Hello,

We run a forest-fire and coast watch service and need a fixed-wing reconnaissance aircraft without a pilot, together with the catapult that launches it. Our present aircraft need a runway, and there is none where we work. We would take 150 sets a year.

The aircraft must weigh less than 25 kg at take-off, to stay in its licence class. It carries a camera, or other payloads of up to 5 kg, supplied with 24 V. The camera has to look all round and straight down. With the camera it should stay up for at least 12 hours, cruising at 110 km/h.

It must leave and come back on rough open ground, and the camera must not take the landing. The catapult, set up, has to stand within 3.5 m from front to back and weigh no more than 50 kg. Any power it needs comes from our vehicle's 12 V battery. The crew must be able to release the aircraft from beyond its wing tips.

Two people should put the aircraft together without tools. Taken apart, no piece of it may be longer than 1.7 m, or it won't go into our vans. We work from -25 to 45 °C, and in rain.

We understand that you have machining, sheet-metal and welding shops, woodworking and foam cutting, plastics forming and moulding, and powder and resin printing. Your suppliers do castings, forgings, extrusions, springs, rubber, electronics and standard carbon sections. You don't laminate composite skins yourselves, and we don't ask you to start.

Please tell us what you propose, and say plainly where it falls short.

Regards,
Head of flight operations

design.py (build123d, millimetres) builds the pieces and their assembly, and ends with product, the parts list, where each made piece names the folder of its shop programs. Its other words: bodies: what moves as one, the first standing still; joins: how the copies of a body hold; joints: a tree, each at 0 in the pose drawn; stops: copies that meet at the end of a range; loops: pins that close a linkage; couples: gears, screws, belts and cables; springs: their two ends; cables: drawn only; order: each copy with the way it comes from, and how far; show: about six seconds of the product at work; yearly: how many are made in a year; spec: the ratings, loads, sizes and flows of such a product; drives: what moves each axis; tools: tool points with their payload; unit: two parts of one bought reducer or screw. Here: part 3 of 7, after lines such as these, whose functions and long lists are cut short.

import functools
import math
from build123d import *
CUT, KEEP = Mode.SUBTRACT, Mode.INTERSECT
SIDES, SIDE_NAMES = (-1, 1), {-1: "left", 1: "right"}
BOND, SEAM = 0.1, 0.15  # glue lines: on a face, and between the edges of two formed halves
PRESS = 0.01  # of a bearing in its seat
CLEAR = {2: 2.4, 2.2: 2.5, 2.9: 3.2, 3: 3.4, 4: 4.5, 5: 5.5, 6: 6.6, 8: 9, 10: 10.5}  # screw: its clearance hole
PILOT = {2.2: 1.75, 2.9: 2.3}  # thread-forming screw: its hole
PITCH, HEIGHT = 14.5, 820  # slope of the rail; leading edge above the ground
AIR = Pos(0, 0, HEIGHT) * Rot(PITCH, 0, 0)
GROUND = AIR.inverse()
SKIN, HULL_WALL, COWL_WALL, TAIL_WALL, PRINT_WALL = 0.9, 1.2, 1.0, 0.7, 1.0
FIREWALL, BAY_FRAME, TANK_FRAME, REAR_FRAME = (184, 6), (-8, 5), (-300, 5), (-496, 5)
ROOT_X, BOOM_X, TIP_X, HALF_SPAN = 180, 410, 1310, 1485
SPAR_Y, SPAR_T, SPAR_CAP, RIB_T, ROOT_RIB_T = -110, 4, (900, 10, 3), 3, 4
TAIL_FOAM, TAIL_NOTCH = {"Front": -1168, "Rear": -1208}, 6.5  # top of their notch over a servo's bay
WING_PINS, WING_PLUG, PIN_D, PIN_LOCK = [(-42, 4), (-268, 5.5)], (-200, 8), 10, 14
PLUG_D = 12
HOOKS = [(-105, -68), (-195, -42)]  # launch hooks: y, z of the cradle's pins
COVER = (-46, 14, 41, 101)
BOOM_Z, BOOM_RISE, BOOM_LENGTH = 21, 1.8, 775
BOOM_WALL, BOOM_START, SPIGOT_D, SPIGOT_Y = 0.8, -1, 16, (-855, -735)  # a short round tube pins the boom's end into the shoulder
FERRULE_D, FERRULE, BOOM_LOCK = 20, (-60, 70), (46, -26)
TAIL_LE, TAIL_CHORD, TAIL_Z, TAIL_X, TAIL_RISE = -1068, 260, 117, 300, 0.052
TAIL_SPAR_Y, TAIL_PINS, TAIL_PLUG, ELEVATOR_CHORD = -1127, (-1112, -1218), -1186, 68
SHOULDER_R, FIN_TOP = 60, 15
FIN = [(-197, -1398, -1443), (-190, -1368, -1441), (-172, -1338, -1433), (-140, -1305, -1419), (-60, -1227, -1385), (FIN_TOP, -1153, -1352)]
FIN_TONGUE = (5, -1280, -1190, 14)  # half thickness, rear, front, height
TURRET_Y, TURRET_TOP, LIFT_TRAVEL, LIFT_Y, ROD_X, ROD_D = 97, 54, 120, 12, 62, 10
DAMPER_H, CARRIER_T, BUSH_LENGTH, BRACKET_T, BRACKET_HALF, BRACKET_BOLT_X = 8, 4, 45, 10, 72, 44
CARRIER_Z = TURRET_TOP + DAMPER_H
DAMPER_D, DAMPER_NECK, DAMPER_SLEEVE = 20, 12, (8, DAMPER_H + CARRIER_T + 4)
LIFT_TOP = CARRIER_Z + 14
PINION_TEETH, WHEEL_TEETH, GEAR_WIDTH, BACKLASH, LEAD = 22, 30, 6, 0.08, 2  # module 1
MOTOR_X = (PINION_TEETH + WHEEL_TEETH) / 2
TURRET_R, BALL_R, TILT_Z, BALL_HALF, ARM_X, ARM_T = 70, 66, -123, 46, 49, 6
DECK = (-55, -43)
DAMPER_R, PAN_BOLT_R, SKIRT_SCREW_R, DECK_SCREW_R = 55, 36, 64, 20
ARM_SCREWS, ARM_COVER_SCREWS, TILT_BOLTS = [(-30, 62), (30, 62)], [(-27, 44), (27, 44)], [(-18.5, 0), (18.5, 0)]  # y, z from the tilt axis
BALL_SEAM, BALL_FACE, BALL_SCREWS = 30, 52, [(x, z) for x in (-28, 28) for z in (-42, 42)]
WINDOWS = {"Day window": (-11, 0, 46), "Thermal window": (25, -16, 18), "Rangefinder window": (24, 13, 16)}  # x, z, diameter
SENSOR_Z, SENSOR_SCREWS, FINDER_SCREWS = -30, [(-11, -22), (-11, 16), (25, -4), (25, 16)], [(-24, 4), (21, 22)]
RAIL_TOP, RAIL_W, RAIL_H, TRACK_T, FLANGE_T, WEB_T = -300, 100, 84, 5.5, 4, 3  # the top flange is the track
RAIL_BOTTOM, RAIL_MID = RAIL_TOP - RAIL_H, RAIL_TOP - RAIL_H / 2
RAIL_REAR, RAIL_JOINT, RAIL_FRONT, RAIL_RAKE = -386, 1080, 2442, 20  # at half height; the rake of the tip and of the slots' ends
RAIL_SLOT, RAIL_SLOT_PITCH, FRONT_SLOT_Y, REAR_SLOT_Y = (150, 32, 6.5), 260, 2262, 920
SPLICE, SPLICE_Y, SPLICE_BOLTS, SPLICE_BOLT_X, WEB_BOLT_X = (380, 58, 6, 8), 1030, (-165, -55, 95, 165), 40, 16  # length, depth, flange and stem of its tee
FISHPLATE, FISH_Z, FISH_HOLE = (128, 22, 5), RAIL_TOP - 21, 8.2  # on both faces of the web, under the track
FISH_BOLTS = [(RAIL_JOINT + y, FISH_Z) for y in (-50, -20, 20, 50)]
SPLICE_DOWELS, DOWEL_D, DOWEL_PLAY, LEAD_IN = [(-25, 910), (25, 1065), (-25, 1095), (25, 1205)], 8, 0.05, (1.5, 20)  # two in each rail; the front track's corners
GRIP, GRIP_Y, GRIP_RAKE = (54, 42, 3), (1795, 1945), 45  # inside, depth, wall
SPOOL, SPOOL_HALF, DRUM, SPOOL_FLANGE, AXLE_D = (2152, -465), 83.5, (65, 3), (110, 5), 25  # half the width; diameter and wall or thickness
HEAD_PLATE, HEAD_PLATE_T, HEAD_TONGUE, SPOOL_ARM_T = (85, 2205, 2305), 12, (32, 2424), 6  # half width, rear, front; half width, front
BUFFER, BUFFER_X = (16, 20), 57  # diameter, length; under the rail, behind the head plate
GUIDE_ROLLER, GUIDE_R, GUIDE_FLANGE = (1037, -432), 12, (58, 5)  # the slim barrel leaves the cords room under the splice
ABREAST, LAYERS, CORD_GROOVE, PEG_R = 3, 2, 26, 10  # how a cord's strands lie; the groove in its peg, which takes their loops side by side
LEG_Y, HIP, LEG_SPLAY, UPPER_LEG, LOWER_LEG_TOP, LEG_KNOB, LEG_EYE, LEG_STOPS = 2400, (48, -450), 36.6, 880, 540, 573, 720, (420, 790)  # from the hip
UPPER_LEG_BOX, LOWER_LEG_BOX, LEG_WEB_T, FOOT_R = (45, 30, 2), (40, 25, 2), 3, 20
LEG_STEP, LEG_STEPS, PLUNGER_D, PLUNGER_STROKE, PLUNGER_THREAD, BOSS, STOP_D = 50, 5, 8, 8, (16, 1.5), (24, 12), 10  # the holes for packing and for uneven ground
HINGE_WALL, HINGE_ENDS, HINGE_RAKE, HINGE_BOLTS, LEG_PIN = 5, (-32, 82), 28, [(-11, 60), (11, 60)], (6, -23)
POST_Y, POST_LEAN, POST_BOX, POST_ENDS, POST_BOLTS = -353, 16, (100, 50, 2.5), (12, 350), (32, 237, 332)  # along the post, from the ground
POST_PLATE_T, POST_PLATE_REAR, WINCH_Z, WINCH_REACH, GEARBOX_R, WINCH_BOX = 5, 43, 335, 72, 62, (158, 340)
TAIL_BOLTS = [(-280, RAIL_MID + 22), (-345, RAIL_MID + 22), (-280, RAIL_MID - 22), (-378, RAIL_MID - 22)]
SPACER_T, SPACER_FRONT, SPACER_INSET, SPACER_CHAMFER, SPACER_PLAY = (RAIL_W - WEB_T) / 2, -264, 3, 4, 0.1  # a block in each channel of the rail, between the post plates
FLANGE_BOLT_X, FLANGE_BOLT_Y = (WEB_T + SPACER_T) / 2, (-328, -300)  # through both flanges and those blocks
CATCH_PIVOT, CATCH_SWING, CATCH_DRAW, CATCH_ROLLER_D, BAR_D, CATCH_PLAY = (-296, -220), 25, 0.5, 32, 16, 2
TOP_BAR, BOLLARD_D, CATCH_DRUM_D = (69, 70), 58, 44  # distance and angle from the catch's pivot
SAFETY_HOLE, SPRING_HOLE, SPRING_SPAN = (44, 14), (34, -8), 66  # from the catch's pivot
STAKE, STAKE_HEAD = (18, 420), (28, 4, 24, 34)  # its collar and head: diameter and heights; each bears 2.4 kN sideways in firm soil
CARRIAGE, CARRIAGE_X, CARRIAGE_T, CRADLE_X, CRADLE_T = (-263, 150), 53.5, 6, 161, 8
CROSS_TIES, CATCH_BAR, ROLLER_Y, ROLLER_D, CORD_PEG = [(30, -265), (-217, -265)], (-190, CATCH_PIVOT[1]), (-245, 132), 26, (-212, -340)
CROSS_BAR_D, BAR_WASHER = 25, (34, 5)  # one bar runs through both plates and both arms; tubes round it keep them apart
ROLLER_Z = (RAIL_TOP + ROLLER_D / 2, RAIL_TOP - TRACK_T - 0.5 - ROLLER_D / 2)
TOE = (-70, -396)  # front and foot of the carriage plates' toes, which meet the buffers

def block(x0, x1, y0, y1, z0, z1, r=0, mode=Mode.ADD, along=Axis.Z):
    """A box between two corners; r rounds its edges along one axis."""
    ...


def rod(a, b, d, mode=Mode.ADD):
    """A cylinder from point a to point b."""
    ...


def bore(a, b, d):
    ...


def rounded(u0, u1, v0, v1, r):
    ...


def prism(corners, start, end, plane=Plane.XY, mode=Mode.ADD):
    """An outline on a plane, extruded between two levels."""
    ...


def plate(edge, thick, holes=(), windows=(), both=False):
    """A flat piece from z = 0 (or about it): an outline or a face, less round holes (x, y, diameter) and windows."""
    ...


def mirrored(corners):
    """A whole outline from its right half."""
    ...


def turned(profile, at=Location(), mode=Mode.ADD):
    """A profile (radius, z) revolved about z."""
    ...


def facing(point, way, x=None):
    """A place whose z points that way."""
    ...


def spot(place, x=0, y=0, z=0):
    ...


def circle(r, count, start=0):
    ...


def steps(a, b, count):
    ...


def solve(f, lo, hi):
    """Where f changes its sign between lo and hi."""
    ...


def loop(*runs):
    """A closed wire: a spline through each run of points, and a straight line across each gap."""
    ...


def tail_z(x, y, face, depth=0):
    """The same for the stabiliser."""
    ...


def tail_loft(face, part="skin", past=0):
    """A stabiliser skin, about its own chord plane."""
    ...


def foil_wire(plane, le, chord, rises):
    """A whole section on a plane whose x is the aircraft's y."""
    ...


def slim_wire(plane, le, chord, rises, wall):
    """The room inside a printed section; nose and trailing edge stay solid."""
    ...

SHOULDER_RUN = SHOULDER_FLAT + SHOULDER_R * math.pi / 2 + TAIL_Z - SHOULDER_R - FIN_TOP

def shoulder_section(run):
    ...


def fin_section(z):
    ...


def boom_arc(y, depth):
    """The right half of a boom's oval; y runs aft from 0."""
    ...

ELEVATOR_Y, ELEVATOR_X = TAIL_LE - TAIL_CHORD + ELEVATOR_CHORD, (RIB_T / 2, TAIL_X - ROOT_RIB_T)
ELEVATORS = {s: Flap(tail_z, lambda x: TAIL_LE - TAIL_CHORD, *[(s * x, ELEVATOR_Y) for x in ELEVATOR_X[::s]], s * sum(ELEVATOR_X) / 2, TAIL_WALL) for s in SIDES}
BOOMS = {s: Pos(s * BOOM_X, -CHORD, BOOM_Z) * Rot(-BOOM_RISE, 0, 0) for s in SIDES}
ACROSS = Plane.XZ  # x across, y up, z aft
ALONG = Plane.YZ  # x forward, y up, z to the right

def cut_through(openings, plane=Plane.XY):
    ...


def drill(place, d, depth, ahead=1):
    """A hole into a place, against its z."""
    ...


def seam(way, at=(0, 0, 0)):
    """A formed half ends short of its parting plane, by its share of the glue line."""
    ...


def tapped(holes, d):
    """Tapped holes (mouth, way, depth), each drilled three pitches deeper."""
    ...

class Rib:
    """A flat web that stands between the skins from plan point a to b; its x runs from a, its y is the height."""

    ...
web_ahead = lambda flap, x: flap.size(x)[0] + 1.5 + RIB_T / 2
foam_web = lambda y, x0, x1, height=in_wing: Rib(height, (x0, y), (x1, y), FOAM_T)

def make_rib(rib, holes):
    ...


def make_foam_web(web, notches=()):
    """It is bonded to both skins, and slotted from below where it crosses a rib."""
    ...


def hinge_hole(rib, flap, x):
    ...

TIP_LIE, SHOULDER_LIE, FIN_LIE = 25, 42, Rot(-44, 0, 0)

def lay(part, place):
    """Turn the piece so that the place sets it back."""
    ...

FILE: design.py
# ======================================================================== Booms and tail

TAIL_SPAR_T = 4
in_tail = lambda x, y, face, depth: tail_z(x, y, face, depth + 0.08)  # a thicker glue line
TAIL_END_RIB = Rib(in_tail, *[(TAIL_X - ROOT_RIB_T / 2, y) for y in (TAIL_LE - 2, TAIL_LE - 246)], ROOT_RIB_T)
TAIL_MIDDLE_RIB = Rib(in_tail, *[(0, y) for y in (TAIL_SPAR_Y - TAIL_SPAR_T / 2 - BOND, TAIL_LE - 246)])
TAIL_SPAR = Rib(tail_z, *[(s * (ELEVATOR_X[1] - BOND), TAIL_SPAR_Y) for s in SIDES], TAIL_SPAR_T)
TAIL_WEB = Rib(in_tail, *[(x, ELEVATOR_Y + web_ahead(ELEVATORS[1], 0)) for x in (ELEVATOR_X[0] + BOND, ELEVATOR_X[1] - BOND)])
on_tail = lambda x, y, face, depth: tail_z(x, y, face, SKIN - SEAM)  # the skins slope, and press the foam's square edges flat
STABILISER_WEBS = {name: foam_web(y, TAIL_WEB.a.X, TAIL_WEB.b.X, on_tail) for name, y in TAIL_FOAM.items()}
stabiliser_cuts = lambda face: [ELEVATORS[-1].notch(2 * ELEVATOR_X[1])] + [f.opening() for f in ELEVATORS.values() if face < 0]


def make_stabiliser_skin(face):
    with BuildPart() as part:
        add(tail_loft(face))
        seam((0, 0, face))
        cut_through(stabiliser_cuts(face))
    return part.part


def make_upper_stabiliser_skin():
    return make_stabiliser_skin(1)


def make_lower_stabiliser_skin():
    return make_stabiliser_skin(-1)


def make_tail_end_rib():
    rib = TAIL_END_RIB
    return make_rib(rib, [*[rib.hole(y, TAIL_Z, PIN_D + 0.2) for y in TAIL_PINS], rib.hole(TAIL_PLUG, TAIL_Z, PLUG_D + 0.2), hinge_hole(rib, ELEVATORS[1], 0)])


def make_tail_middle_rib():
    return make_rib(TAIL_MIDDLE_RIB, [hinge_hole(TAIL_MIDDLE_RIB, ELEVATORS[1], 0)] + TAIL_MIDDLE_RIB.lightening(-1165, -1190, -1215))


def make_tail_spar():
    with BuildPart() as part:
        plate(TAIL_SPAR.straight([0, TAIL_SPAR.length]), TAIL_SPAR_T, both=True)
    return part.part


def make_stabiliser_web(which):
    web = STABILISER_WEBS[which]
    return make_foam_web(web, [rounded(*[web.length / 2 + x for x in (COVER[0] - 9, COVER[1] + 7)], TAIL_Z - 30, TAIL_Z + TAIL_NOTCH, 2)])


def make_front_stabiliser_web():
    return make_stabiliser_web("Front")


def make_rear_stabiliser_web():
    return make_stabiliser_web("Rear")


def make_tail_web():
    with BuildPart() as part:
        plate(TAIL_WEB.straight([0, TAIL_WEB.length]), RIB_T, both=True)
    return part.part


def boom_body(y0, y1, depth):
    wires = [loop(arc, [(-x, y, z) for x, y, z in arc[::-1]]) for y in (y0, y1) for arc in [boom_arc(y, depth)]]
    return Solid.make_loft(wires, ruled=True)


def make_front_boom_former():
    """Two oval lands on a sleeve lead the boom's bending moment into the ferrule."""
    land, end = 12, FERRULE[0]
    with BuildPart() as part:
        add(boom_body(BOOM_START, BOOM_START - land, BOOM_WALL + BOND))
        rod((0, BOOM_START - land, 0), (0, end + land, 0), 2 * SPIGOT_R + 3)
        add(boom_body(end + land, end, BOOM_WALL + BOND))
        bore((0, 0, 0), (0, end - 1, 0), 2 * (SPIGOT_R + BOND))
    return part.part

def make_rear_boom_former():
    """It goes in from the boom's wide end."""
    with BuildPart() as part:
        add(boom_body(SPIGOT_Y[1], -BOOM_LENGTH, BOOM_WALL + BOND))
        bore((0, SPIGOT_Y[1] + 1, 0), (0, SPIGOT_Y[0], 0), SPIGOT_D + 2 * BOND)
    return part.part


SPIGOT_R, SPIGOT_BORE = 11.25, (18, -12)  # the ferrule's rear half; diameter and floor of its bore
BOOM_FERRULE = [(SPIGOT_BORE[0] / 2, FERRULE[0]), (SPIGOT_R, FERRULE[0]), (SPIGOT_R, BOOM_START), (FERRULE_D / 2, BOOM_START), (FERRULE_D / 2, FERRULE[1] - 1), (FERRULE_D / 2 - 1, FERRULE[1]),
                (6.05, FERRULE[1]), (6.05, FERRULE[1] - 16), (3.5, FERRULE[1] - 16), (3.5, SPIGOT_BORE[1]), (SPIGOT_BORE[0] / 2, SPIGOT_BORE[1])]


def make_boom_ferrule():
    with BuildPart() as part:
        turned(BOOM_FERRULE)
        bore((0, 0, BOOM_LOCK[0]), (0, 11, BOOM_LOCK[0]), 4)
    return part.part


TAIL_LOCK = (TAIL_X + PIN_LOCK, TAIL_PINS[0], TAIL_Z - 14)


def make_shoulder(side):
    """The bend between stabiliser and fin, with the boom's socket."""
    # Shoulder and fin are two pieces, bonded
    boom, x, (half, rear, front, _) = BOOMS[1], TAIL_X, FIN_TONGUE
    with BuildPart() as room:
        add(Solid.make_loft([slim_wire(*shoulder_section(run), PRINT_WALL) for run in steps(2, SHOULDER_RUN - 2, 14)]))
        for y in TAIL_PINS:
            bore((x, y, TAIL_Z), (x + 26.5, y, TAIL_Z), PIN_D + 3)
            block(x, x + 26, y - 0.6, y + 0.6, TAIL_Z - 20, TAIL_Z + 20, mode=CUT)
        bore((*TAIL_LOCK[:2], TAIL_Z + 20), TAIL_LOCK, 9)
        bore(spot(boom, y=5 - BOOM_LENGTH), spot(boom, y=SPIGOT_Y[0] + 0.5), SPIGOT_D + 3)  # the tube's socket, and its web to both skins
        add(Solid.make_box(40, -700 - SPIGOT_Y[0] - 2, 1.4, Plane((-20, SPIGOT_Y[0] + 2, -0.7))).moved(boom), mode=CUT)
    with BuildPart() as part:
        add(Solid.make_loft([foil_wire(*shoulder_section(run)) for run in steps(0.1, SHOULDER_RUN, 14)]))
        add(room.part, mode=CUT)
        add(boom_body(-724, -BOOM_LENGTH - 2, -1.35).moved(boom))
        rod(TAIL_LOCK, (*TAIL_LOCK[:2], TAIL_Z - 8), 10)
        for y in TAIL_PINS:
            bore((x - 1, y, TAIL_Z), (x + 25, y, TAIL_Z), PIN_D + 0.3)
        bore((x - 1, TAIL_PLUG, TAIL_Z), (x + 5, TAIL_PLUG, TAIL_Z), PLUG_D + 0.2)
        drill(facing(TAIL_LOCK, (0, 0, -1)), CLEAR[4], 22)
        add(boom_body(-690, -BOOM_LENGTH - 0.2, -0.15).moved(boom), mode=CUT)
        bore(spot(boom, y=-BOOM_LENGTH + 5), spot(boom, y=SPIGOT_Y[0]), SPIGOT_D + 0.2)
        block(BOOM_X - half - BOND, BOOM_X + half + BOND, rear - BOND, front + BOND, FIN_TOP - 1, FIN_TOP + 15, 3, CUT)
        lay(part, Rot(0, SHOULDER_LIE, 0))
        if side < 0:
            mirror(about=Plane.YZ, mode=Mode.REPLACE)
    return part.part


def make_left_shoulder():
    return make_shoulder(-1)


def make_right_shoulder():
    return make_shoulder(1)


def make_fin():
    low, (half, rear, front, high) = FIN[0][0], FIN_TONGUE
    with BuildPart() as part:
        add(Solid.make_loft([foil_wire(*fin_section(low + (FIN_TOP - BOND - low) * t ** 1.8)) for t in steps(0, 1, 12)]))
        block(-half, half, rear, front, FIN_TOP - 1, FIN_TOP + high, 3)
        add(Solid.make_loft([slim_wire(*fin_section(z), PRINT_WALL) for z in steps(-170, FIN_TOP - 2, 8)]), mode=CUT)
        block(1.4 - half, half - 1.4, rear + 1.4, front - 1.4, FIN_TOP - 4, FIN_TOP + high + 1, 2, CUT)
        lay(part, FIN_LIE)
    return part.part


# ======================================================================== Payload lift

BRACKET_REAR, BRACKET_FRONT = sum(BAY_FRAME) - LIFT_Y, 10
BRACKET = [(-BRACKET_HALF, BRACKET_REAR), (BRACKET_HALF, BRACKET_REAR), (BRACKET_HALF, BRACKET_FRONT, 4), (34, BRACKET_FRONT, 10), (24, 13, 10),
           (-24, 13, 10), (-34, BRACKET_FRONT, 10), (-BRACKET_HALF, BRACKET_FRONT, 4)]
BRACKET_HOLES = [(MOTOR_X, 0, 7.2), *[(MOTOR_X + s * 8.5, 0, CLEAR[3]) for s in SIDES], (0, 0, 13)]
BRACKET_BORES = [(s * BRACKET_BOLT_X, BRACKET_REAR, BRACKET_T / 2) for s in SIDES]
BRACKET_SET_SCREWS = [((s * BRACKET_HALF, 0, BRACKET_T / 2), (-s, 0, 0), BRACKET_HALF - ROD_X) for s in SIDES]
DAMPERS = circle(DAMPER_R, 4, 45)
BUSH_SCREWS = [(s * ROD_X + dx, 0) for s in SIDES for dx in (-12, 12)]
NUT_SCREWS = [(0, -8), (0, 8)]


def make_lift_bracket():
    """About the lead screw; the seat of its 625 bearing opens at z = 0."""
    with BuildPart() as part:
        plate(BRACKET, BRACKET_T, holes=BRACKET_HOLES + [(s * ROD_X, 0, ROD_D) for s in SIDES])
        bore((0, 0, 0), (0, 0, 5), 16 - PRESS)
        for at in BRACKET_BORES:
            bore(at, Vector(at) + Vector(0, 30, 0), CLEAR[4])
        tapped(BRACKET_SET_SCREWS, 3)
    return part.part


CARRIER_TAPS = BUSH_SCREWS + NUT_SCREWS


def make_lift_carrier():
    y = TURRET_Y - LIFT_Y
    with BuildPart() as part:
        plate([(-80, -12, 5), (MOTOR_X - 14, -12, 2), (MOTOR_X - 14, 14, 12), (MOTOR_X + 14, 14, 12), (MOTOR_X + 14, -12, 2), (80, -12, 5), (80, 16, 8), (52, y + 51, 10), (-52, y + 51, 10), (-80, 16, 8)],
              CARRIER_T, holes=[(0, 0, 10.4), *[(s * ROD_X, 0, 15.2) for s in SIDES], *[(*p, 3) for p in CARRIER_TAPS], *[(x, y + v, DAMPER_NECK) for x, v in DAMPERS], (0, y, 74)])
    return part.part


def make_guide_bush():
    """Turned in brass, as stock bushes of this bore are too thick for the carrier."""
    return flanged_bush(ROD_D + 0.04, 15, LIFT_TOP - BUSH_LENGTH - CARRIER_Z - CARRIER_T, LIFT_TOP - CARRIER_Z - CARRIER_T, rounded(-16, 16, -9, 9, 6), [(-12, 0), (12, 0)])


gear_blank = lambda teeth, d: [(d / 2, 0), (teeth / 2 + 1, 0), (teeth / 2 + 1, GEAR_WIDTH), (7, GEAR_WIDTH), (7, 13), (d / 2, 13)]
GEAR_SET_Z = 9.5


def make_gear(teeth, d):
    """Module 1, 20 degrees; a tooth points along +x, and so does the set screw in the hub."""
    base, root, tip = teeth / 2 * math.cos(math.radians(20)), teeth / 2 - 1.25, teeth / 2 + 1
    involute = lambda r: math.tan(a := math.acos(min(base / r, 1))) - a
    half = lambda r: (math.pi / 2 - BACKLASH) / teeth + involute(teeth / 2) - involute(r)
    at = lambda r, a: (r * math.cos(a), r * math.sin(a), 0)
    flanks = [[at(r, 2 * math.pi * k / teeth - way * half(r)) for r in steps(root, tip, 4)[::way]] for k in range(teeth) for way in (1, -1)]
    with BuildPart() as part:
        plate(Face(loop(*flanks)), GEAR_WIDTH)
        rod((0, 0, GEAR_WIDTH), (0, 0, 13), 14)
        bore((0, 0, 0), (0, 0, 13), d)
        bore((0, 0, GEAR_SET_Z), (8, 0, GEAR_SET_Z), 3)
    return part.part


def make_lift_pinion():
    return make_gear(PINION_TEETH, 4)


def make_lift_wheel():
    return make_gear(WHEEL_TEETH, 5)


# ======================================================================== Camera turret

PAN_BOLTS, SKIRT_SCREWS, DECK_SCREWS = circle(PAN_BOLT_R, 4), circle(SKIRT_SCREW_R, 4), circle(DECK_SCREW_R, 4, 45)
ROTOR_GAP = 0.8  # the floor is relieved under the motor's rotor, inside the stator's seat
PAN_HOUSING = [(14.25, -40), (20, -40), (20, -26), (33, -26), (33, -9), (40, -9), (40, -3), (31.4, -3), (31, -3.4), (31, -23), (21.5, -23), (21.5, -23 - ROTOR_GAP), (16.4, -23 - ROTOR_GAP),
               (16.015, -23.4 - ROTOR_GAP), (16.015, -38), (14.25, -38)]
PAN_SHAFT = [(6.5, -48), (25, -48), (25, -42), (11.75, -42), (11.75, -38), (10 + PRESS / 2, -38), (10 + PRESS / 2, -24), (10, -23), (10, -14), (9.2, -14), (9.2, -12), (10, -12), (10, -6), (9.4, -5.4), (6.5, -5.4)]
TRUNNION = [(4, 0), (15, 0), (15, 2), (7.25, 2), (7.25, 4.5), (5.99, 4.5), (5.99, 17), (5.5, 17.5), (4, 17.5)]
TRUNNION_X, TRUNNION_SCREWS = 44.5, circle(11, 2, 90)
YOKE_ARM = [(-40, -40, 39.9), (40, -40, 39.9), (40, DECK[0] - TILT_Z, 2), (-40, DECK[0] - TILT_Z, 2)]
ARM_WINDOW = (0, 42, 26)
PLATE_BUSHES, CABLE_BUSH_D = [(-17, -17), (-16, -43)], 10


def make_turret_plate():
    with BuildPart() as part:
        plate([(0, 0, 2 * TURRET_R)], 3, holes=[(0, 0, 12.8), *[(*p, 4) for p in DAMPERS], *[(*p, CLEAR[3]) for p in PAN_BOLTS], *[(*p, CLEAR[2.9]) for p in SKIRT_SCREWS],
                                                *[(*p, CABLE_BUSH_D) for p in PLATE_BUSHES]])
    return part.part


def make_pan_housing():
    with BuildPart() as part:
        turned(PAN_HOUSING)
        for x, y in PAN_BOLTS:
            bore((x, y, -3), (x, y, -9), 3)
    return part.part


def make_pan_shaft():
    with BuildPart() as part:
        turned(PAN_SHAFT)
        for x, y in DECK_SCREWS:
            bore((x, y, -48), (x, y, -42), 3)
    return part.part


def make_turret_skirt():
    with BuildPart() as part:
        turned([(26, -41), (TURRET_R, -41, 2), (TURRET_R, -3), (TURRET_R - 1.6, -3), (TURRET_R - 1.6, -39.4), (26, -39.4)])
        for x, y in SKIRT_SCREWS:
            rod((x, y, -14), (x, y, -3), 10)
            bore((x, y, -15), (x, y, -3), PILOT[2.9])
    return part.part


def make_yoke_deck():
    low, top = DECK
    with BuildPart() as part:
        turned([(0, low), (TURRET_R, low), (TURRET_R, top, 1), (TURRET_R - 3, top), (TURRET_R - 3, low + 2), (36, low + 2), (36, top), (25.15, top), (25.15, -48), (0, -48)])
        for side in SIDES:
            for y, z in ARM_SCREWS:
                block(side * (ARM_X - 10), side * ARM_X, y - 6, y + 6, TILT_Z + z - 5, low + 4)
                bore((side * ARM_X, y, TILT_Z + z), (side * (ARM_X - 11), y, TILT_Z + z), PILOT[2.9])
            block(side * 56, side * 65, -5, 5, low - 1, top, 2, CUT)
        block(-37, 37, -5, 5, low + 1.2, top + 1, mode=CUT)
        for x, y in DECK_SCREWS:
            bore((x, y, low), (x, y, top), CLEAR[3])
            bore((x, y, low), (x, y, low + 3.2), 6.2)
    return part.part


def make_yoke_arm():
    """About the tilt axis; the seat of its 6801 bearing opens at z = 0, toward the ball."""
    with BuildPart() as part:
        plate(YOKE_ARM, ARM_T, holes=[(0, 0, 18.5), *[(*p, CLEAR[2.9]) for p in ARM_SCREWS], *[(*p, 3) for p in ARM_COVER_SCREWS], *[(*p, CLEAR[2]) for p in TILT_BOLTS], ARM_WINDOW])
        bore((0, 0, 0), (0, 0, 5), 21 - PRESS)
    return part.part


def make_arm_cover():
    """The right one, about the ball's middle."""
    top = DECK[0] - TILT_Z - 0.2
    with BuildPart() as part:
        turned([(0, -TURRET_R), (TURRET_R, -TURRET_R, TURRET_R - 0.01), (TURRET_R, top), (TURRET_R - 1.5, top), (TURRET_R - 1.5, 1.5 - TURRET_R, TURRET_R - 1.51), (0, 1.5 - TURRET_R)], Rot(0, 0, 180))
        block(ARM_X, 80, -60, 60, -80, 80, mode=KEEP)
        for y, z in ARM_COVER_SCREWS:
            rod((ARM_X + ARM_T, y, z), (62.3, y, z), 9)
            bore((ARM_X, y, z), (70, y, z), CLEAR[3])
            bore((ARM_X + ARM_T + 3, y, z), (70, y, z), 6.2)
    return part.part


def make_trunnion():
    with BuildPart() as part:
        turned(TRUNNION)
        for x, y in TRUNNION_SCREWS:
            bore((x, y, 0), (x, y, 2), CLEAR[2.2])
    return part.part


def ball_body(depth, side_depth):
    r, x = BALL_R - depth, BALL_HALF - side_depth
    rim = math.sqrt(r * r - x * x)
    edge = [Edge.make_three_point_arc((-x, 0, -rim), (0, 0, -r), (x, 0, -rim)), *Wire.make_polygon([(x, 0, -rim), (x, 0, 0), (-x, 0, 0), (-x, 0, -rim)], close=False).edges()]
    return Solid.revolve(Face(Wire(edge)), 360, Axis.X)


def make_ball_shell():
    with BuildPart() as part:
        add(ball_body(0, 0))
        add(ball_body(1.8, 3), mode=CUT)
        for side in SIDES:
            rod((side * 39, 0, 0), (side * 45, 0, 0), 34)
            add(Solid.make_box(9, 34 + BALL_SEAM, 8, Plane((side * 41 - 4.5, -34, SENSOR_Z - 5))) & ball_body(0.9, 1.5))  # the shelf's guide
            bore((side * TRUNNION_X, 0, 0), (side * 48, 0, 0), 30.3)
            bore((side * 35, 0, 0), (side * 48, 0, 0), 9)
            for y, z in TRUNNION_SCREWS:
                bore((side * 38, y, z), (side * 48, y, z), PILOT[2.2])
        block(-38.7, 38.7, -31, BALL_SEAM, SENSOR_Z - 2.15, SENSOR_Z + 0.15, mode=CUT)
        for x, z in BALL_SCREWS:
            rod((x, 19, z), (x, BALL_SEAM, z), 7)
            add(Solid.make_box(4, BALL_SEAM - 19, 20, Plane((x - 2, 19, z - 20 * (z < 0)))) & ball_body(0.9, 1.5))
            bore((x, 18, z), (x, BALL_SEAM, z), PILOT[2.2])
        block(-60, 60, BALL_SEAM, 80, -80, 80, mode=CUT)
    return part.part


def make_ball_face():
    with BuildPart() as room:
        add(ball_body(1.8, 3))
        block(-60, 60, 0, BALL_FACE - 3.5, -80, 80, mode=KEEP)
        for x, z in BALL_SCREWS:
            bore((x, 20, z), (x, 60, z), 8)
    with BuildPart() as part:
        add(ball_body(0, 0))
        block(-60, 60, BALL_SEAM, BALL_FACE, -80, 80, mode=KEEP)
        add(room.part, mode=CUT)
        for x, z in BALL_SCREWS:
            bore((x, 20, z), (x, 60, z), CLEAR[2.2])
            bore((x, BALL_SEAM + 2.5, z), (x, 60, z), 5)
        for x, z, d in WINDOWS.values():
            bore((x, 40, z), (x, 60, z), d - 3)
            bore((x, BALL_FACE - 2, z), (x, 60, z), d + 0.3)
    return part.part


def make_sensor_shelf():
    with BuildPart() as part:
        plate(rounded(-38.5, 38.5, -30.9, BALL_SEAM - 0.1, 2), 2, holes=[(*p, CLEAR[3]) for p in SENSOR_SCREWS])
    return part.part


# ======================================================================== Catapult

def i_section():
    w, h, web = RAIL_W / 2, RAIL_H / 2, WEB_T / 2
    return mirrored([(w, -h, 1), (w, FLANGE_T - h, 1), (web, FLANGE_T - h, 4), (web, h - TRACK_T, 4), (w, h - TRACK_T, 1), (w, h, 1)])


def t_section():
    _, depth, flange, stem = SPLICE
    return mirrored([(stem / 2, -depth, 2), (stem / 2, -flange, 4), (RAIL_W / 2, -flange, 1), (RAIL_W / 2, 0, 1)])


def channel_section(inside, depth, wall):
    return mirrored([(inside / 2, -wall), (inside / 2, -depth), (inside / 2 + wall, -depth), (inside / 2 + wall, 0)])


slope = lambda angle: math.tan(math.radians(angle))
# What is bolted under the rail: x and y of its bolts, and their size
RAIL_BOLTS = {"splice": (SPLICE_BOLT_X, [SPLICE_Y + y for y in SPLICE_BOLTS], 6), "grip": (WEB_BOLT_X, [GRIP_Y[0] + 25, GRIP_Y[1] - 20], 6),
              "plate": (WEB_BOLT_X, [HEAD_PLATE[1] + 17, LEG_Y - 50], 8), "head": (WEB_BOLT_X, [LEG_Y], 10), "tail": (FLANGE_BOLT_X, FLANGE_BOLT_Y, 10)}
# Rear and front end, each with its rake; the first slot; the holes in the web
RAILS = {"front": ((RAIL_JOINT, 0), (RAIL_FRONT, RAIL_RAKE), FRONT_SLOT_Y, [(*p, FISH_HOLE) for p in FISH_BOLTS[2:]]),
         "rear": ((RAIL_REAR, PITCH + POST_LEAN), (RAIL_JOINT, 0), REAR_SLOT_Y, [(*p, FISH_HOLE) for p in FISH_BOLTS[:2]] + [(*p, CLEAR[10]) for p in TAIL_BOLTS])}


def rail_slots(which):
    length, high, r = RAIL_SLOT
    slot = [(y + z * slope(RAIL_RAKE), z + 3, r) for y, z, _ in rounded(-length / 2, length / 2, -high / 2, high / 2, r)]
    return [[(y + RAILS[which][2] - k * RAIL_SLOT_PITCH, z, r) for y, z, r in slot] for k in range(5)]


def flange_holes(*names):
    """In the rail's lower flange, and in what is bolted under it."""
    return [(s * x, y, CLEAR[d]) for name in names for x, ys, d in [RAIL_BOLTS[name]] for y in ys for s in SIDES]


def dowel_holes(play):
    return [(x, y, DOWEL_D + play) for x, y in SPLICE_DOWELS]


def in_rail(which, holes):
    return [h for h in holes if RAILS[which][0][0] < h[1] < RAILS[which][1][0]]


def make_rail(which):
    """About the middle of its web. The track bears 180 MPa under a roller in a launch."""
    (rear, rear_rake), (front, front_rake), _, cross = RAILS[which]
    with BuildPart() as part:
        prism(i_section(), -front - RAIL_H, RAIL_H - rear, ACROSS)
        prism([(y + z * slope(rake), z) for y, rake, z in ((rear, rear_rake, -RAIL_H), (front, front_rake, -RAIL_H), (front, front_rake, RAIL_H), (rear, rear_rake, RAIL_H))], -RAIL_W, RAIL_W, ALONG, KEEP)
        cut_through(rail_slots(which) + [[(y, z - RAIL_MID, d)] for y, z, d in cross], ALONG)
        for hole in in_rail(which, flange_holes(*RAIL_BOLTS) + dowel_holes(DOWEL_PLAY)):
            prism([hole], -RAIL_H, -20, mode=CUT)
        for hole in in_rail(which, flange_holes("tail")):
            prism([hole], 20, RAIL_H, mode=CUT)
        for side in SIDES if which == "front" else ():
            prism([(side * (RAIL_W / 2 - LEAD_IN[0]), rear), (side * (RAIL_W / 2 + LEAD_IN[0]), rear), (side * (RAIL_W / 2 + LEAD_IN[0]), rear + 2 * LEAD_IN[1])], 20, RAIL_H, mode=CUT)
    return part.part


def make_front_rail():
    return make_rail("front")


def make_rear_rail():
    return make_rail("rear")


def make_fishplate():
    """The pair ties the upper halves of the two webs, 13 kN with the cords drawn, and holds the track's ends level."""
    long, high, thick = FISHPLATE
    with BuildPart() as part:
        plate(rounded(RAIL_JOINT - long / 2, RAIL_JOINT + long / 2, FISH_Z - high / 2, FISH_Z + high / 2, 4), thick, holes=[(*p, FISH_HOLE) for p in FISH_BOLTS])
    return part.part


def make_rail_splice():
    with BuildPart() as part:
        prism(t_section(), -SPLICE_Y - SPLICE[0] / 2, SPLICE[0] / 2 - SPLICE_Y, ACROSS)
        cut_through([[hole] for hole in flange_holes("splice") + dowel_holes(-PRESS)])
        cut_through([[(GUIDE_ROLLER[0], GUIDE_ROLLER[1] - RAIL_BOTTOM, CLEAR[10])]], ALONG)
    return part.part


def make_rail_grip():
    """The front length is carried by it."""
    rear, front = GRIP_Y
    with BuildPart() as part:
        prism(channel_section(*GRIP), -front, -rear, ACROSS)
        cut_through([[(rear, 0), (rear, -GRIP[1]), (rear + GRIP[1] * slope(GRIP_RAKE), -GRIP[1])]], ALONG)
        cut_through([[hole] for hole in flange_holes("grip")])
    return part.part


# ---- Spool

HEAD_MID = RAIL_BOTTOM - HEAD_PLATE_T / 2
ARM_BOLTS = [(HEAD_PLATE[1] + 12, HEAD_MID), (HEAD_PLATE[2] - 12, HEAD_MID)]
ARM_TAPS = [((s * HEAD_PLATE[0], y, HEAD_PLATE_T / 2), (-s, 0, 0), 16) for s in SIDES for y, _ in ARM_BOLTS]
BUFFER_TAPS = [((s * BUFFER_X, HEAD_PLATE[1], HEAD_PLATE_T / 2), (0, 1, 0), 12) for s in SIDES]


def head_plate_blank():
    (half, rear, front), (tongue, tip) = HEAD_PLATE, HEAD_TONGUE
    with BuildPart() as part:
        plate(mirrored([(half, rear), (half, front), (tongue, front, 15), (tongue, tip, 8)]), HEAD_PLATE_T)
    return part.part


def make_head_plate():
    """Under the rail's tip. Its edges carry the spool's arms and the buffers, and its tongue the legs' head."""
    with BuildPart() as part:
        add(head_plate_blank())
        cut_through([[hole] for hole in flange_holes("plate", "head")])
        tapped(ARM_TAPS, 8)
        tapped(BUFFER_TAPS, 5)
    return part.part


def make_spool_arm():
    """Each takes 5 kN from the axle: 380 N m and 150 MPa at its root."""
    (y, z), (_, rear, front) = SPOOL, HEAD_PLATE
    with BuildPart() as part:
        plate([(y - 30, z - 2, 19), (y - 2, z - 30, 19), (rear + 28, HEAD_MID - 30, 60), (front, HEAD_MID - 12, 6), (front, HEAD_MID + 11, 6), (rear - 2, HEAD_MID + 11, 12)], SPOOL_ARM_T,
              holes=[(y, z, AXLE_D), *[(*p, CLEAR[8]) for p in ARM_BOLTS]])
    return part.part


SPOOL_SEAT, SPOOL_SPIGOT = (23.5 - PRESS / 2, 12.5), (DRUM[0] / 2 - DRUM[1] - 0.15, 27)  # radius, and depth from the flange's face; the seat takes a 6005 bearing
SPOOL_END = [(SPOOL_SEAT[0], 0), (SPOOL_FLANGE[0] / 2, 0), (SPOOL_FLANGE[0] / 2, SPOOL_FLANGE[1]), (SPOOL_SPIGOT[0], SPOOL_FLANGE[1]), SPOOL_SPIGOT, (21.5, SPOOL_SPIGOT[1]), (21.5, SPOOL_SEAT[1]), SPOOL_SEAT]
DRUM_END, AXLE_SHOULDER, AXLE_END = SPOOL_HALF - SPOOL_FLANGE[1], SPOOL_HALF - SPOOL_SEAT[1], HEAD_PLATE[0] + SPOOL_ARM_T - 0.5
SPOOL_AXLE = [(r, s * z) for s in SIDES for r, z in [(15, AXLE_SHOULDER), (AXLE_D / 2 - 0.01, AXLE_SHOULDER), (AXLE_D / 2 - 0.01, AXLE_END), (0, AXLE_END)][::s]]
AXLE_TAPS = [((0, 0, s * AXLE_END), (0, 0, -s), 20) for s in SIDES]
GUIDE_WIDTH, GUIDE_END = 46.5, SPLICE[3] / 2 + 47.5  # a roller's half; the end of its sleeve
ROLLER_HALF = [(BAR_D / 2 + 0.1, 0), (GUIDE_R, 0), (GUIDE_R, GUIDE_WIDTH - GUIDE_FLANGE[1]), (GUIDE_FLANGE[0] / 2, GUIDE_WIDTH - GUIDE_FLANGE[1]), (GUIDE_FLANGE[0] / 2, GUIDE_WIDTH), (BAR_D / 2 + 0.1, GUIDE_WIDTH)]
sleeve_profile = lambda inside, outside, length: [(inside / 2, 0), (outside / 2, 0), (outside / 2, length), (inside / 2, length)]
ROLLER_SLEEVE = sleeve_profile(CLEAR[10], BAR_D, GUIDE_END - SPLICE[3] / 2)


def make_turned(profile):
    with BuildPart() as part:
        turned(profile)
    return part.part


def make_spool_drum():
    with BuildPart() as part:
        rod((0, 0, -DRUM_END), (0, 0, DRUM_END), DRUM[0])
        bore((0, 0, -DRUM_END), (0, 0, DRUM_END), DRUM[0] - 2 * DRUM[1])
    return part.part


def make_spool_flange():
    """Its spigot is bonded into the drum, and backs it under the cord."""
    return make_turned(SPOOL_END)


def make_spool_axle():
    with BuildPart() as part:
        turned(SPOOL_AXLE)
        tapped(AXLE_TAPS, 10)
    return part.part


def make_roller_half():
    """The cords' return runs pass over the pair, and bear on their flanges."""
    return make_turned(ROLLER_HALF)


def make_roller_sleeve():
    return make_turned(ROLLER_SLEEVE)


POST_INSIDE = [side - 2 * POST_BOX[2] for side in POST_BOX[:2]]
# Tube, wall, length; the last four keep bolts from crushing a box section
SPACERS = {"Middle spacer": (30, 2, 2 * CARRIAGE_X), "Cradle spacer": (30, 2, CRADLE_X - CARRIAGE_X - CARRIAGE_T),
           "Post spacer": (20, 4, POST_INSIDE[0] - 0.2), "Hip spacer": (16, 3.5, UPPER_LEG_BOX[1] - 2 * UPPER_LEG_BOX[2] - 0.2), "Leg spacer": (12, 2.5, LOWER_LEG_BOX[1] - 2 * LOWER_LEG_BOX[2] - 0.2),
           "Stop sleeve": (STOP_D, 1.5, UPPER_LEG_BOX[1])}


def make_spacer(name):
    d, wall, length = SPACERS[name]
    with BuildPart() as part:
        plate([(0, 0, d)], length, holes=[(0, 0, d - 2 * wall)])
    return part.part


def make_post_spacer():
    return make_spacer("Post spacer")


def make_hip_spacer():
    return make_spacer("Hip spacer")


def make_leg_spacer():
    return make_spacer("Leg spacer")


def make_stop_sleeve():
    return make_spacer("Stop sleeve")


def make_middle_spacer():
    return make_spacer("Middle spacer")


def make_cradle_spacer():
    return make_spacer("Cradle spacer")


# ---- Legs: z runs down the leg from the hip, x out across it

LEGS = {s: facing((s * HIP[0], LEG_Y, HIP[1]), (s * math.sin(math.radians(LEG_SPLAY)), 0, -math.cos(math.radians(LEG_SPLAY))),
                  (s * math.cos(math.radians(LEG_SPLAY)), 0, math.sin(math.radians(LEG_SPLAY)))) for s in SIDES}
LEG_END = solve(lambda z: spot(AIR * LEGS[1], z=z).Z - FOOT_R, 900, 1600) - 12
LEG_HALF, LEG_TRAVEL = UPPER_LEG_BOX[0] / 2, LEG_STEP * LEG_STEPS
LEG_HOLES = [LEG_KNOB + LEG_STEP * k for k in range(LEG_STEPS + 1)]
# Through the lower leg. The upper leg's two stop sleeves run in them and meet their ends; the first is open at the top
LEG_SLOTS = [rounded(-6.5, 6.5, z - STOP_D / 2, z + LEG_TRAVEL + STOP_D / 2, 6) for z in LEG_STOPS]
STAKE_LUG, LUG_Z = (60, 5, 40), LEG_END - 32  # angle, wall and length
LUG_BOLTS, LUG_HOLE = [(-10, -34), (10, -34)], (40, STAKE[0] + 1)  # from the lug's heel; distance and diameter of the stake's hole
LOWER_LEG_BOLTS = [(x, LUG_Z + z) for x, z in LUG_BOLTS]
HINGE = (UPPER_LEG_BOX[1] + 0.4, 2 * LEG_HALF + HINGE_WALL, HINGE_WALL)  # inside, depth, wall
HINGE_HOLES = [(0, 0, 10.2), (*LEG_PIN, 8.2)]
HEAD_TOP, HEAD_ARCH = RAIL_BOTTOM - HEAD_PLATE_T, (30, 40)  # half width; what is left over it for the bolts
HEAD_HOLES = [(p.X, p.Z, d) for leg in LEGS.values() for x, z, d in HINGE_HOLES for p in [spot(leg, x, 0, z)]]


def box_tube(size, start, end):
    w, h, wall = size
    prism(rounded(-w / 2, w / 2, -h / 2, h / 2, 0), start, end)
    prism(rounded(wall - w / 2, w / 2 - wall, wall - h / 2, h / 2 - wall, 0), start, end, mode=CUT)


def make_leg_head():
    """Spread, a leg's hinge fitting lies on the roof; folded, the end of its tube meets the sole."""
    sole, (arch, over), eave = HIP[1] - LEG_HALF, HEAD_ARCH, spot(LEGS[1], LEG_HALF)
    roof = lambda z: (eave.X + (eave.Z - z) * slope(LEG_SPLAY), z)
    with BuildPart() as part:
        plate(mirrored([(arch, HEAD_TOP - over, 6.5), (arch, sole, 1), (*roof(sole), LEG_HALF + 3), (*roof(HEAD_TOP), 1)]), UPPER_LEG_BOX[1], holes=HEAD_HOLES)
        for x, _, d in flange_holes("head"):
            bore((x, HEAD_TOP, UPPER_LEG_BOX[1] / 2), (x, HEAD_TOP - over, UPPER_LEG_BOX[1] / 2), d)
    return part.part


def hinge_section():
    return [(LEG_HALF + HINGE_WALL + v, u) for u, v in channel_section(*HINGE)]


def make_hinge_fitting():
    """It straddles the head. The spread leg is locked by a ball lock pin beside the hinge bolt."""
    (top, foot), wide = HINGE_ENDS, 2 * LEG_HALF
    with BuildPart() as part:
        prism(hinge_section(), top - wide, foot)
        prism([(-wide, top + wide * slope(HINGE_RAKE)), (wide, top - wide * slope(HINGE_RAKE)), (wide, foot), (-wide, foot)], -wide, wide, ACROSS, KEEP)
        cut_through([[hole] for hole in HINGE_HOLES] + [[(*p, CLEAR[8])] for p in HINGE_BOLTS], ACROSS)
    return part.part


def make_upper_leg():
    with BuildPart() as part:
        box_tube(UPPER_LEG_BOX, LEG_HALF, UPPER_LEG)
        cut_through([[(*p, CLEAR[8])] for p in HINGE_BOLTS] + [[(0, z, STOP_D + 0.2)] for z in LEG_STOPS], ACROSS)
        bore((0, 0, LEG_KNOB), (LEG_HALF, 0, LEG_KNOB), PLUNGER_THREAD[0] + 1)
    return part.part


def leg_web_blank(*holes):
    front, top, wide, narrow = 3.5 - UPPER_LEG_BOX[1] / 2, HINGE_ENDS[1] + 4, 91, 36
    with BuildPart() as part:
        plate([(front, top, 3), (wide, top, 12), (wide, 430, 12), (narrow, 478, 20), (narrow, UPPER_LEG - 44, 8), (front, UPPER_LEG - 4, 3)], LEG_WEB_T,
              holes=holes, windows=[rounded(30, 67, *ends, 10) for ends in ((136, 246), (276, 414))])
    return part.part


def make_leg_web():
    """Welded on the upper leg's outer face in stitches: it stiffens the leg fore and aft. Its x points aft from the leg's middle, and its y down the leg."""
    return leg_web_blank((0, LEG_KNOB, PLUNGER_THREAD[0]))


def make_wire_lug():
    """Welded on the upper leg's inner face, for the wire that ties the two legs."""
    with BuildPart() as part:
        plate([(-14, 0), (14, 0), (6, 20, 6), (-6, 20, 6)], 4, holes=[(0, 12, 6)], both=True)
    return part.part


def make_plunger_boss():
    """Welded on the leg's web."""
    with BuildPart() as part:
        plate([(0, 0, BOSS[0])], BOSS[1], holes=[(0, 0, PLUNGER_THREAD[0])])
    return part.part

def make_lower_leg():
    with BuildPart() as part:
        box_tube(LOWER_LEG_BOX, LOWER_LEG_TOP, LEG_END)
        for z in LEG_HOLES:
            bore((0, 0, z), (LEG_HALF, 0, z), PLUNGER_D + 0.5)
        cut_through(LEG_SLOTS + [[(*p, CLEAR[6])] for p in LOWER_LEG_BOLTS], ACROSS)
    return part.part


def make_stake_lug():
    """On the leg's rear face. The two stakes go in along the splayed legs, and hold the 860 N with which the launch lifts the rail's front."""
    side, wall, length = STAKE_LUG
    with BuildPart() as part:
        prism([(0, 0), (side, 0), (side, wall), (wall, wall), (wall, side), (0, side)], -length / 2, length / 2, ALONG)
        cut_through([[(x, -z, CLEAR[6])] for x, z in LUG_BOLTS], ACROSS)
        cut_through([[(0, *LUG_HOLE)]])
    return part.part


# ---- Rear post: it leans forward, a strut against the launch's recoil

FOOT = GROUND * Pos(0, POST_Y, 0)
POST = FOOT * Rot(-POST_LEAN, 0, 0)
on_post = lambda y, z: tuple(spot(POST, 0, y, z))[1:]
POST_HALF, POST_HOLES = RAIL_W / 2 + POST_PLATE_T, [on_post(0, z) for z in POST_BOLTS]
POST_FOOT, FOOT_STAKES = (70, 50, 5, 140), [(-40, 45), (40, 45)]  # the angle's sole, upstand, wall and length; its stakes, along it and from the heel
FOOT_BOLT = spot(Rot(-POST_LEAN, 0, 0), z=POST_BOLTS[0])
WINCH_BOLTS, BOX_SCREWS, WINCH_PLATE_T = [(x, WINCH_Z - z) for x in (-30, 30) for z in (67, 34)], [(-25, 175), (25, 175)], 8
POST_ACCESS = [(*p, -1, 17) for p in WINCH_BOLTS] + [(*p, 1, 11) for p in BOX_SCREWS]  # the heads pass the far wall, and bear on the near one


def make_rear_post():
    with BuildPart() as part:
        box_tube(POST_BOX, *POST_ENDS)
        cut_through([[(0, z, CLEAR[10])] for z in POST_BOLTS], ALONG)
        cut_through([[(*p, CLEAR[10])] for p in WINCH_BOLTS] + [[(*p, CLEAR[6])] for p in BOX_SCREWS], ACROSS)
        for x, z, way, d in POST_ACCESS:
            bore((x, 0, z), (x, way * POST_BOX[1], z), d)
    return part.part


def make_post_foot():
    """One on each side, on the post's lowest bolt; their four stakes and their soles take the recoil of 4.9 kN."""
    sole, high, wall, length = POST_FOOT
    with BuildPart() as part:
        prism([(0, 0), (sole, 0), (sole, wall), (wall, wall), (wall, high), (0, high)], -length / 2, length / 2, ALONG)
        cut_through([[(0, FOOT_BOLT.Z, CLEAR[10])]], ACROSS)
        cut_through([[(*p, STAKE[0] + 1)] for p in FOOT_STAKES])
    return part.part


SPACER_LOW, SPACER_HIGH = RAIL_BOTTOM + FLANGE_T + SPACER_PLAY, RAIL_TOP - TRACK_T - SPACER_PLAY


def web_spacer_blank():
    rear, r = lambda z: RAIL_REAR + SPACER_INSET + (z - RAIL_MID) * slope(PITCH + POST_LEAN), SPACER_CHAMFER + 1
    with BuildPart() as part:
        plate([(rear(SPACER_LOW), SPACER_LOW, r), (SPACER_FRONT, SPACER_LOW, r), (SPACER_FRONT, SPACER_HIGH, r), (rear(SPACER_HIGH), SPACER_HIGH, r)], SPACER_T)
    return part.part


def make_web_spacer():
    """It fills a channel of the rail, and leads the post plates' moment into both flanges. Its chamfers clear the rail's fillets, on either side."""
    with BuildPart() as part:
        add(web_spacer_blank())
        chamfer([edge for face in part.faces().filter_by(Plane.XY) for edge in face.edges()], SPACER_CHAMFER)
        cut_through([[(*p, CLEAR[10])] for p in TAIL_BOLTS])
        for y in FLANGE_BOLT_Y:
            bore((y, SPACER_LOW, SPACER_T / 2), (y, SPACER_HIGH, SPACER_T / 2), CLEAR[10])
    return part.part


def make_winch_plate():
    """Inside the post, it leads the winch's pull to the side walls."""
    half = POST_INSIDE[0] / 2 - 1
    with BuildPart() as part:
        plate(rounded(-half, half, WINCH_BOLTS[0][1] - 15, WINCH_BOLTS[1][1] + 15, 3), WINCH_PLATE_T, holes=[(*p, CLEAR[10]) for p in WINCH_BOLTS])
    return part.part


by_pivot = lambda p: (CATCH_PIVOT[0] + p[0], CATCH_PIVOT[1] + p[1])
TOP_BAR_AT = by_pivot(circle(TOP_BAR[0], 1, TOP_BAR[1])[0])
along_spring = lambda down, across=0: tuple(spot(Pos(*SPRING_HOLE) * Rot(0, 0, -PITCH - POST_LEAN), across, -down))[:2]  # it lies along the post
SPRING_ANCHOR = along_spring(SPRING_SPAN)


def make_post_plate():
    """Two of them run from the ground to the top bar; they tie the post to the rail, and carry the catch. The carriage rests against their front edges."""
    (py, pz), (ty, tz), front, rear = CATCH_PIVOT, TOP_BAR_AT, POST_BOX[1] / 2, -POST_PLATE_REAR
    sole = lambda y: (*on_post(y, POST_FOOT[2] + y * slope(POST_LEAN)), 3)
    knee = on_post(front, solve(lambda z: on_post(front, z)[1] - RAIL_BOTTOM, 0, HEIGHT))
    with BuildPart() as part:
        plate([sole(rear), sole(front), (*knee, 10), (CARRIAGE[0], RAIL_BOTTOM, 4), (CARRIAGE[0], pz - 16, 6), (py + 62, pz + 10, 12), (ty + 14, tz + 16, 13), (ty - 13, tz + 13, 13), (py - 24, pz + 2, 30),
               (*on_post(rear, 490), 30)], POST_PLATE_T,
              holes=[*[(*p, CLEAR[10]) for p in [*POST_HOLES, *TAIL_BOLTS, by_pivot(SAFETY_HOLE)]], (py, pz, BAR_D + 0.1), (ty, tz, CLEAR[8]), (*by_pivot(SPRING_ANCHOR), CLEAR[6])])
    return part.part


CATCH_EYE, CATCH_T, CATCH_DRUM_W = (74, 45), 8, 45.5
CATCH_DRUM = sleeve_profile(BAR_D + 0.2, CATCH_DRUM_D, CATCH_DRUM_W)
BOLLARD_GROOVE, BOLLARD_CUP = (18, 4, 17), (13, 12, 23)  # radius, from, to
BOLLARD = [(BAR_D / 2 + 0.1, 0), (BOLLARD_D / 2, 0), (BOLLARD_D / 2, BOLLARD_GROOVE[1]), BOLLARD_GROOVE[:2], BOLLARD_GROOVE[::2], (BOLLARD_D / 2, BOLLARD_GROOVE[2]), (BOLLARD_D / 2, BOLLARD_CUP[2]),
           BOLLARD_CUP[::2], BOLLARD_CUP[:2], (BAR_D / 2 + 0.1, BOLLARD_CUP[1])]
PIVOT_END, TOP_BAR_TAPS = POST_HALF + BOLLARD_CUP[1] + 0.5, [((0, 0, s * RAIL_W / 2), (0, 0, -s), 18) for s in SIDES]


def make_catch():
    """About its pivot. A spring drops the claw over the roller, 1 mm past centre, so the carriage's pull keeps it shut; only then does the safety pin go in.
    With the pin out, 185 N on the lanyard over 35 mm draw the horn back until it meets the top bar."""
    bar, r = CATCH_BAR[0] - CATCH_PIVOT[0], CATCH_ROLLER_D / 2
    claw = lambda z: bar + r + CATCH_PLAY + z * slope(CATCH_DRAW)
    horn = lambda out: tuple(spot(Rot(0, 0, TOP_BAR[1] - CATCH_SWING), out, -BAR_D / 2))[:2]
    with BuildPart() as part:
        plate([(-19, 21, 19), (*horn(42), 8), (*horn(90), 6), (92, 44, 8), (bar + 14, 35, 14), (bar + 40, 10, 6), (bar + 26, -10, 2), (claw(-10), -10, 1), (claw(r), r, 10), (bar - 22, r, 6), (bar - 42, -10, 10),
               (*along_spring(6, 10), 3), (*along_spring(6, -10), 2), (10, -19, 12), (-19, -19, 19)], CATCH_T, both=True,
              holes=[(0, 0, BAR_D + 0.2), (*CATCH_EYE, CLEAR[6]), (*SAFETY_HOLE, 11), (*SPRING_HOLE, 3)])
    return part.part


def make_catch_drum():
    """A pair centres the catch on its pivot, and a pair the roller on the carriage's bar."""
    return make_turned(CATCH_DRUM)


def make_side_roller():
    """On each end of the catch's pivot; an arresting rope's eye lies in its groove."""
    return make_turned(BOLLARD)


def make_top_bar():
    """It ties the plates' tops, stops the catch and leads the lanyard."""
    with BuildPart() as part:
        rod((0, 0, -RAIL_W / 2), (0, 0, RAIL_W / 2), BAR_D)
        tapped(TOP_BAR_TAPS, 8)
    return part.part


CATCH_SPRING = (13, 1.3, SPRING_SPAN - 3.5, 6.5)  # outside, wire; lower and upper end, from the catch's hole


def make_catch_spring():
    """It pulls 13 N with the catch shut, and 27 N with it open."""
    outside, wire, low, high = CATCH_SPRING
    return ring(outside - 2 * wire, outside, 0, low - high)


# ---- Carriage

ROLLERS = [(y, z) for y in ROLLER_Y for z in ROLLER_Z]
CROSS_BAR_HOLES, CROSS_BAR_END = [(*p, CROSS_BAR_D + 0.3) for p in CROSS_TIES], CRADLE_X + CRADLE_T - 0.5
CROSS_BAR_TAPS = [((0, 0, s * CROSS_BAR_END), (0, 0, -s), 28) for s in SIDES]


def make_cross_bar():
    """It carries the cradle's arms as a beam: 290 N m and 185 MPa at the carriage plates in a launch."""
    with BuildPart() as part:
        rod((0, 0, -CROSS_BAR_END), (0, 0, CROSS_BAR_END), CROSS_BAR_D)
        tapped(CROSS_BAR_TAPS, 10)
    return part.part


def make_carriage_plate():
    (rear, front), (y, z), (toe, foot), sole, top = CARRIAGE, CATCH_BAR, TOE, -370, -246
    with BuildPart() as part:
        plate([(rear, sole, 10), (toe - 60, sole, 20), (toe - 22, foot, 8), (toe, foot, 2), (toe, sole, 6), (88, sole, 26), (88, -336, 6), (front, -336, 8), (front, -270, 12), (50, top, 20),
               (y + 44, top, 15), (y + 14, z + 17, 14), (y - 18, z + 17, 14), (y - 42, top + 2, 15), (rear, top - 8, 12)], CARRIAGE_T,
              holes=[*CROSS_BAR_HOLES, *[(*p, CLEAR[10]) for p in (CATCH_BAR, CORD_PEG)], *[(*p, 10.2) for p in ROLLERS], *[(u, -334, 9) for u in (-133, -109, -14)]],
              windows=[rounded(-45, 5, -359, -351, 3.5)])
    return part.part


def make_cradle_arm():
    (fy, fz), (ry, rz) = HOOKS
    with BuildPart() as part:
        plate([(56, -286, 16), (50, -246, 16), (fy + 14, fz + 10, 12), (ry + 8, rz + 12, 10), (ry - 14, rz + 12, 10), (-241, -286, 16)], CRADLE_T,
              holes=[*CROSS_BAR_HOLES, *[(*p, 10.2) for p in HOOKS]],
              windows=[[(-98, -118, 5), (12, -250, 5), (-62, -250, 5), (-108, -200, 5)], [(-122, -212, 5), (-84, -258, 5), (-172, -258, 5)], [(-118, -134, 5), (-124, -188, 5), (-170, -140, 5)],
                       [(-116, -86, 5), (-118, -120, 5), (-172, -126, 5), (-150, -80, 5)], [(-182, -152, 5), (-136, -202, 5), (-200, -252, 5)]])
    return part.part


PEG_GROOVE, PEG_TAP = (4, 4 + CORD_GROOVE), [((0, 0, 0), (0, 0, 1), 17)]
PEG = [(0, 0), (19, 0), (19, PEG_GROOVE[0]), (PEG_R, PEG_GROOVE[0]), (PEG_R, PEG_GROOVE[1]), (19, PEG_GROOVE[1]), (19, PEG_GROOVE[1] + 4), (0, PEG_GROOVE[1] + 4)]


def make_cord_peg():
    with BuildPart() as part:
        turned(PEG)
        tapped(PEG_TAP, 10)
    return part.part


PIN_GROOVE = (5.6, 12.4)
CRADLE_PIN = [(0, -22), (4.2, -22), (5, -21.2), (5, 0), (8, 0), (8, PIN_GROOVE[0]), (5, PIN_GROOVE[0]), (5, PIN_GROOVE[1]), (7, PIN_GROOVE[1]), (7, 14.5), (6.5, 15), (0, 15)]
TOMMY_HOLE = (2.8, 3)  # height, diameter
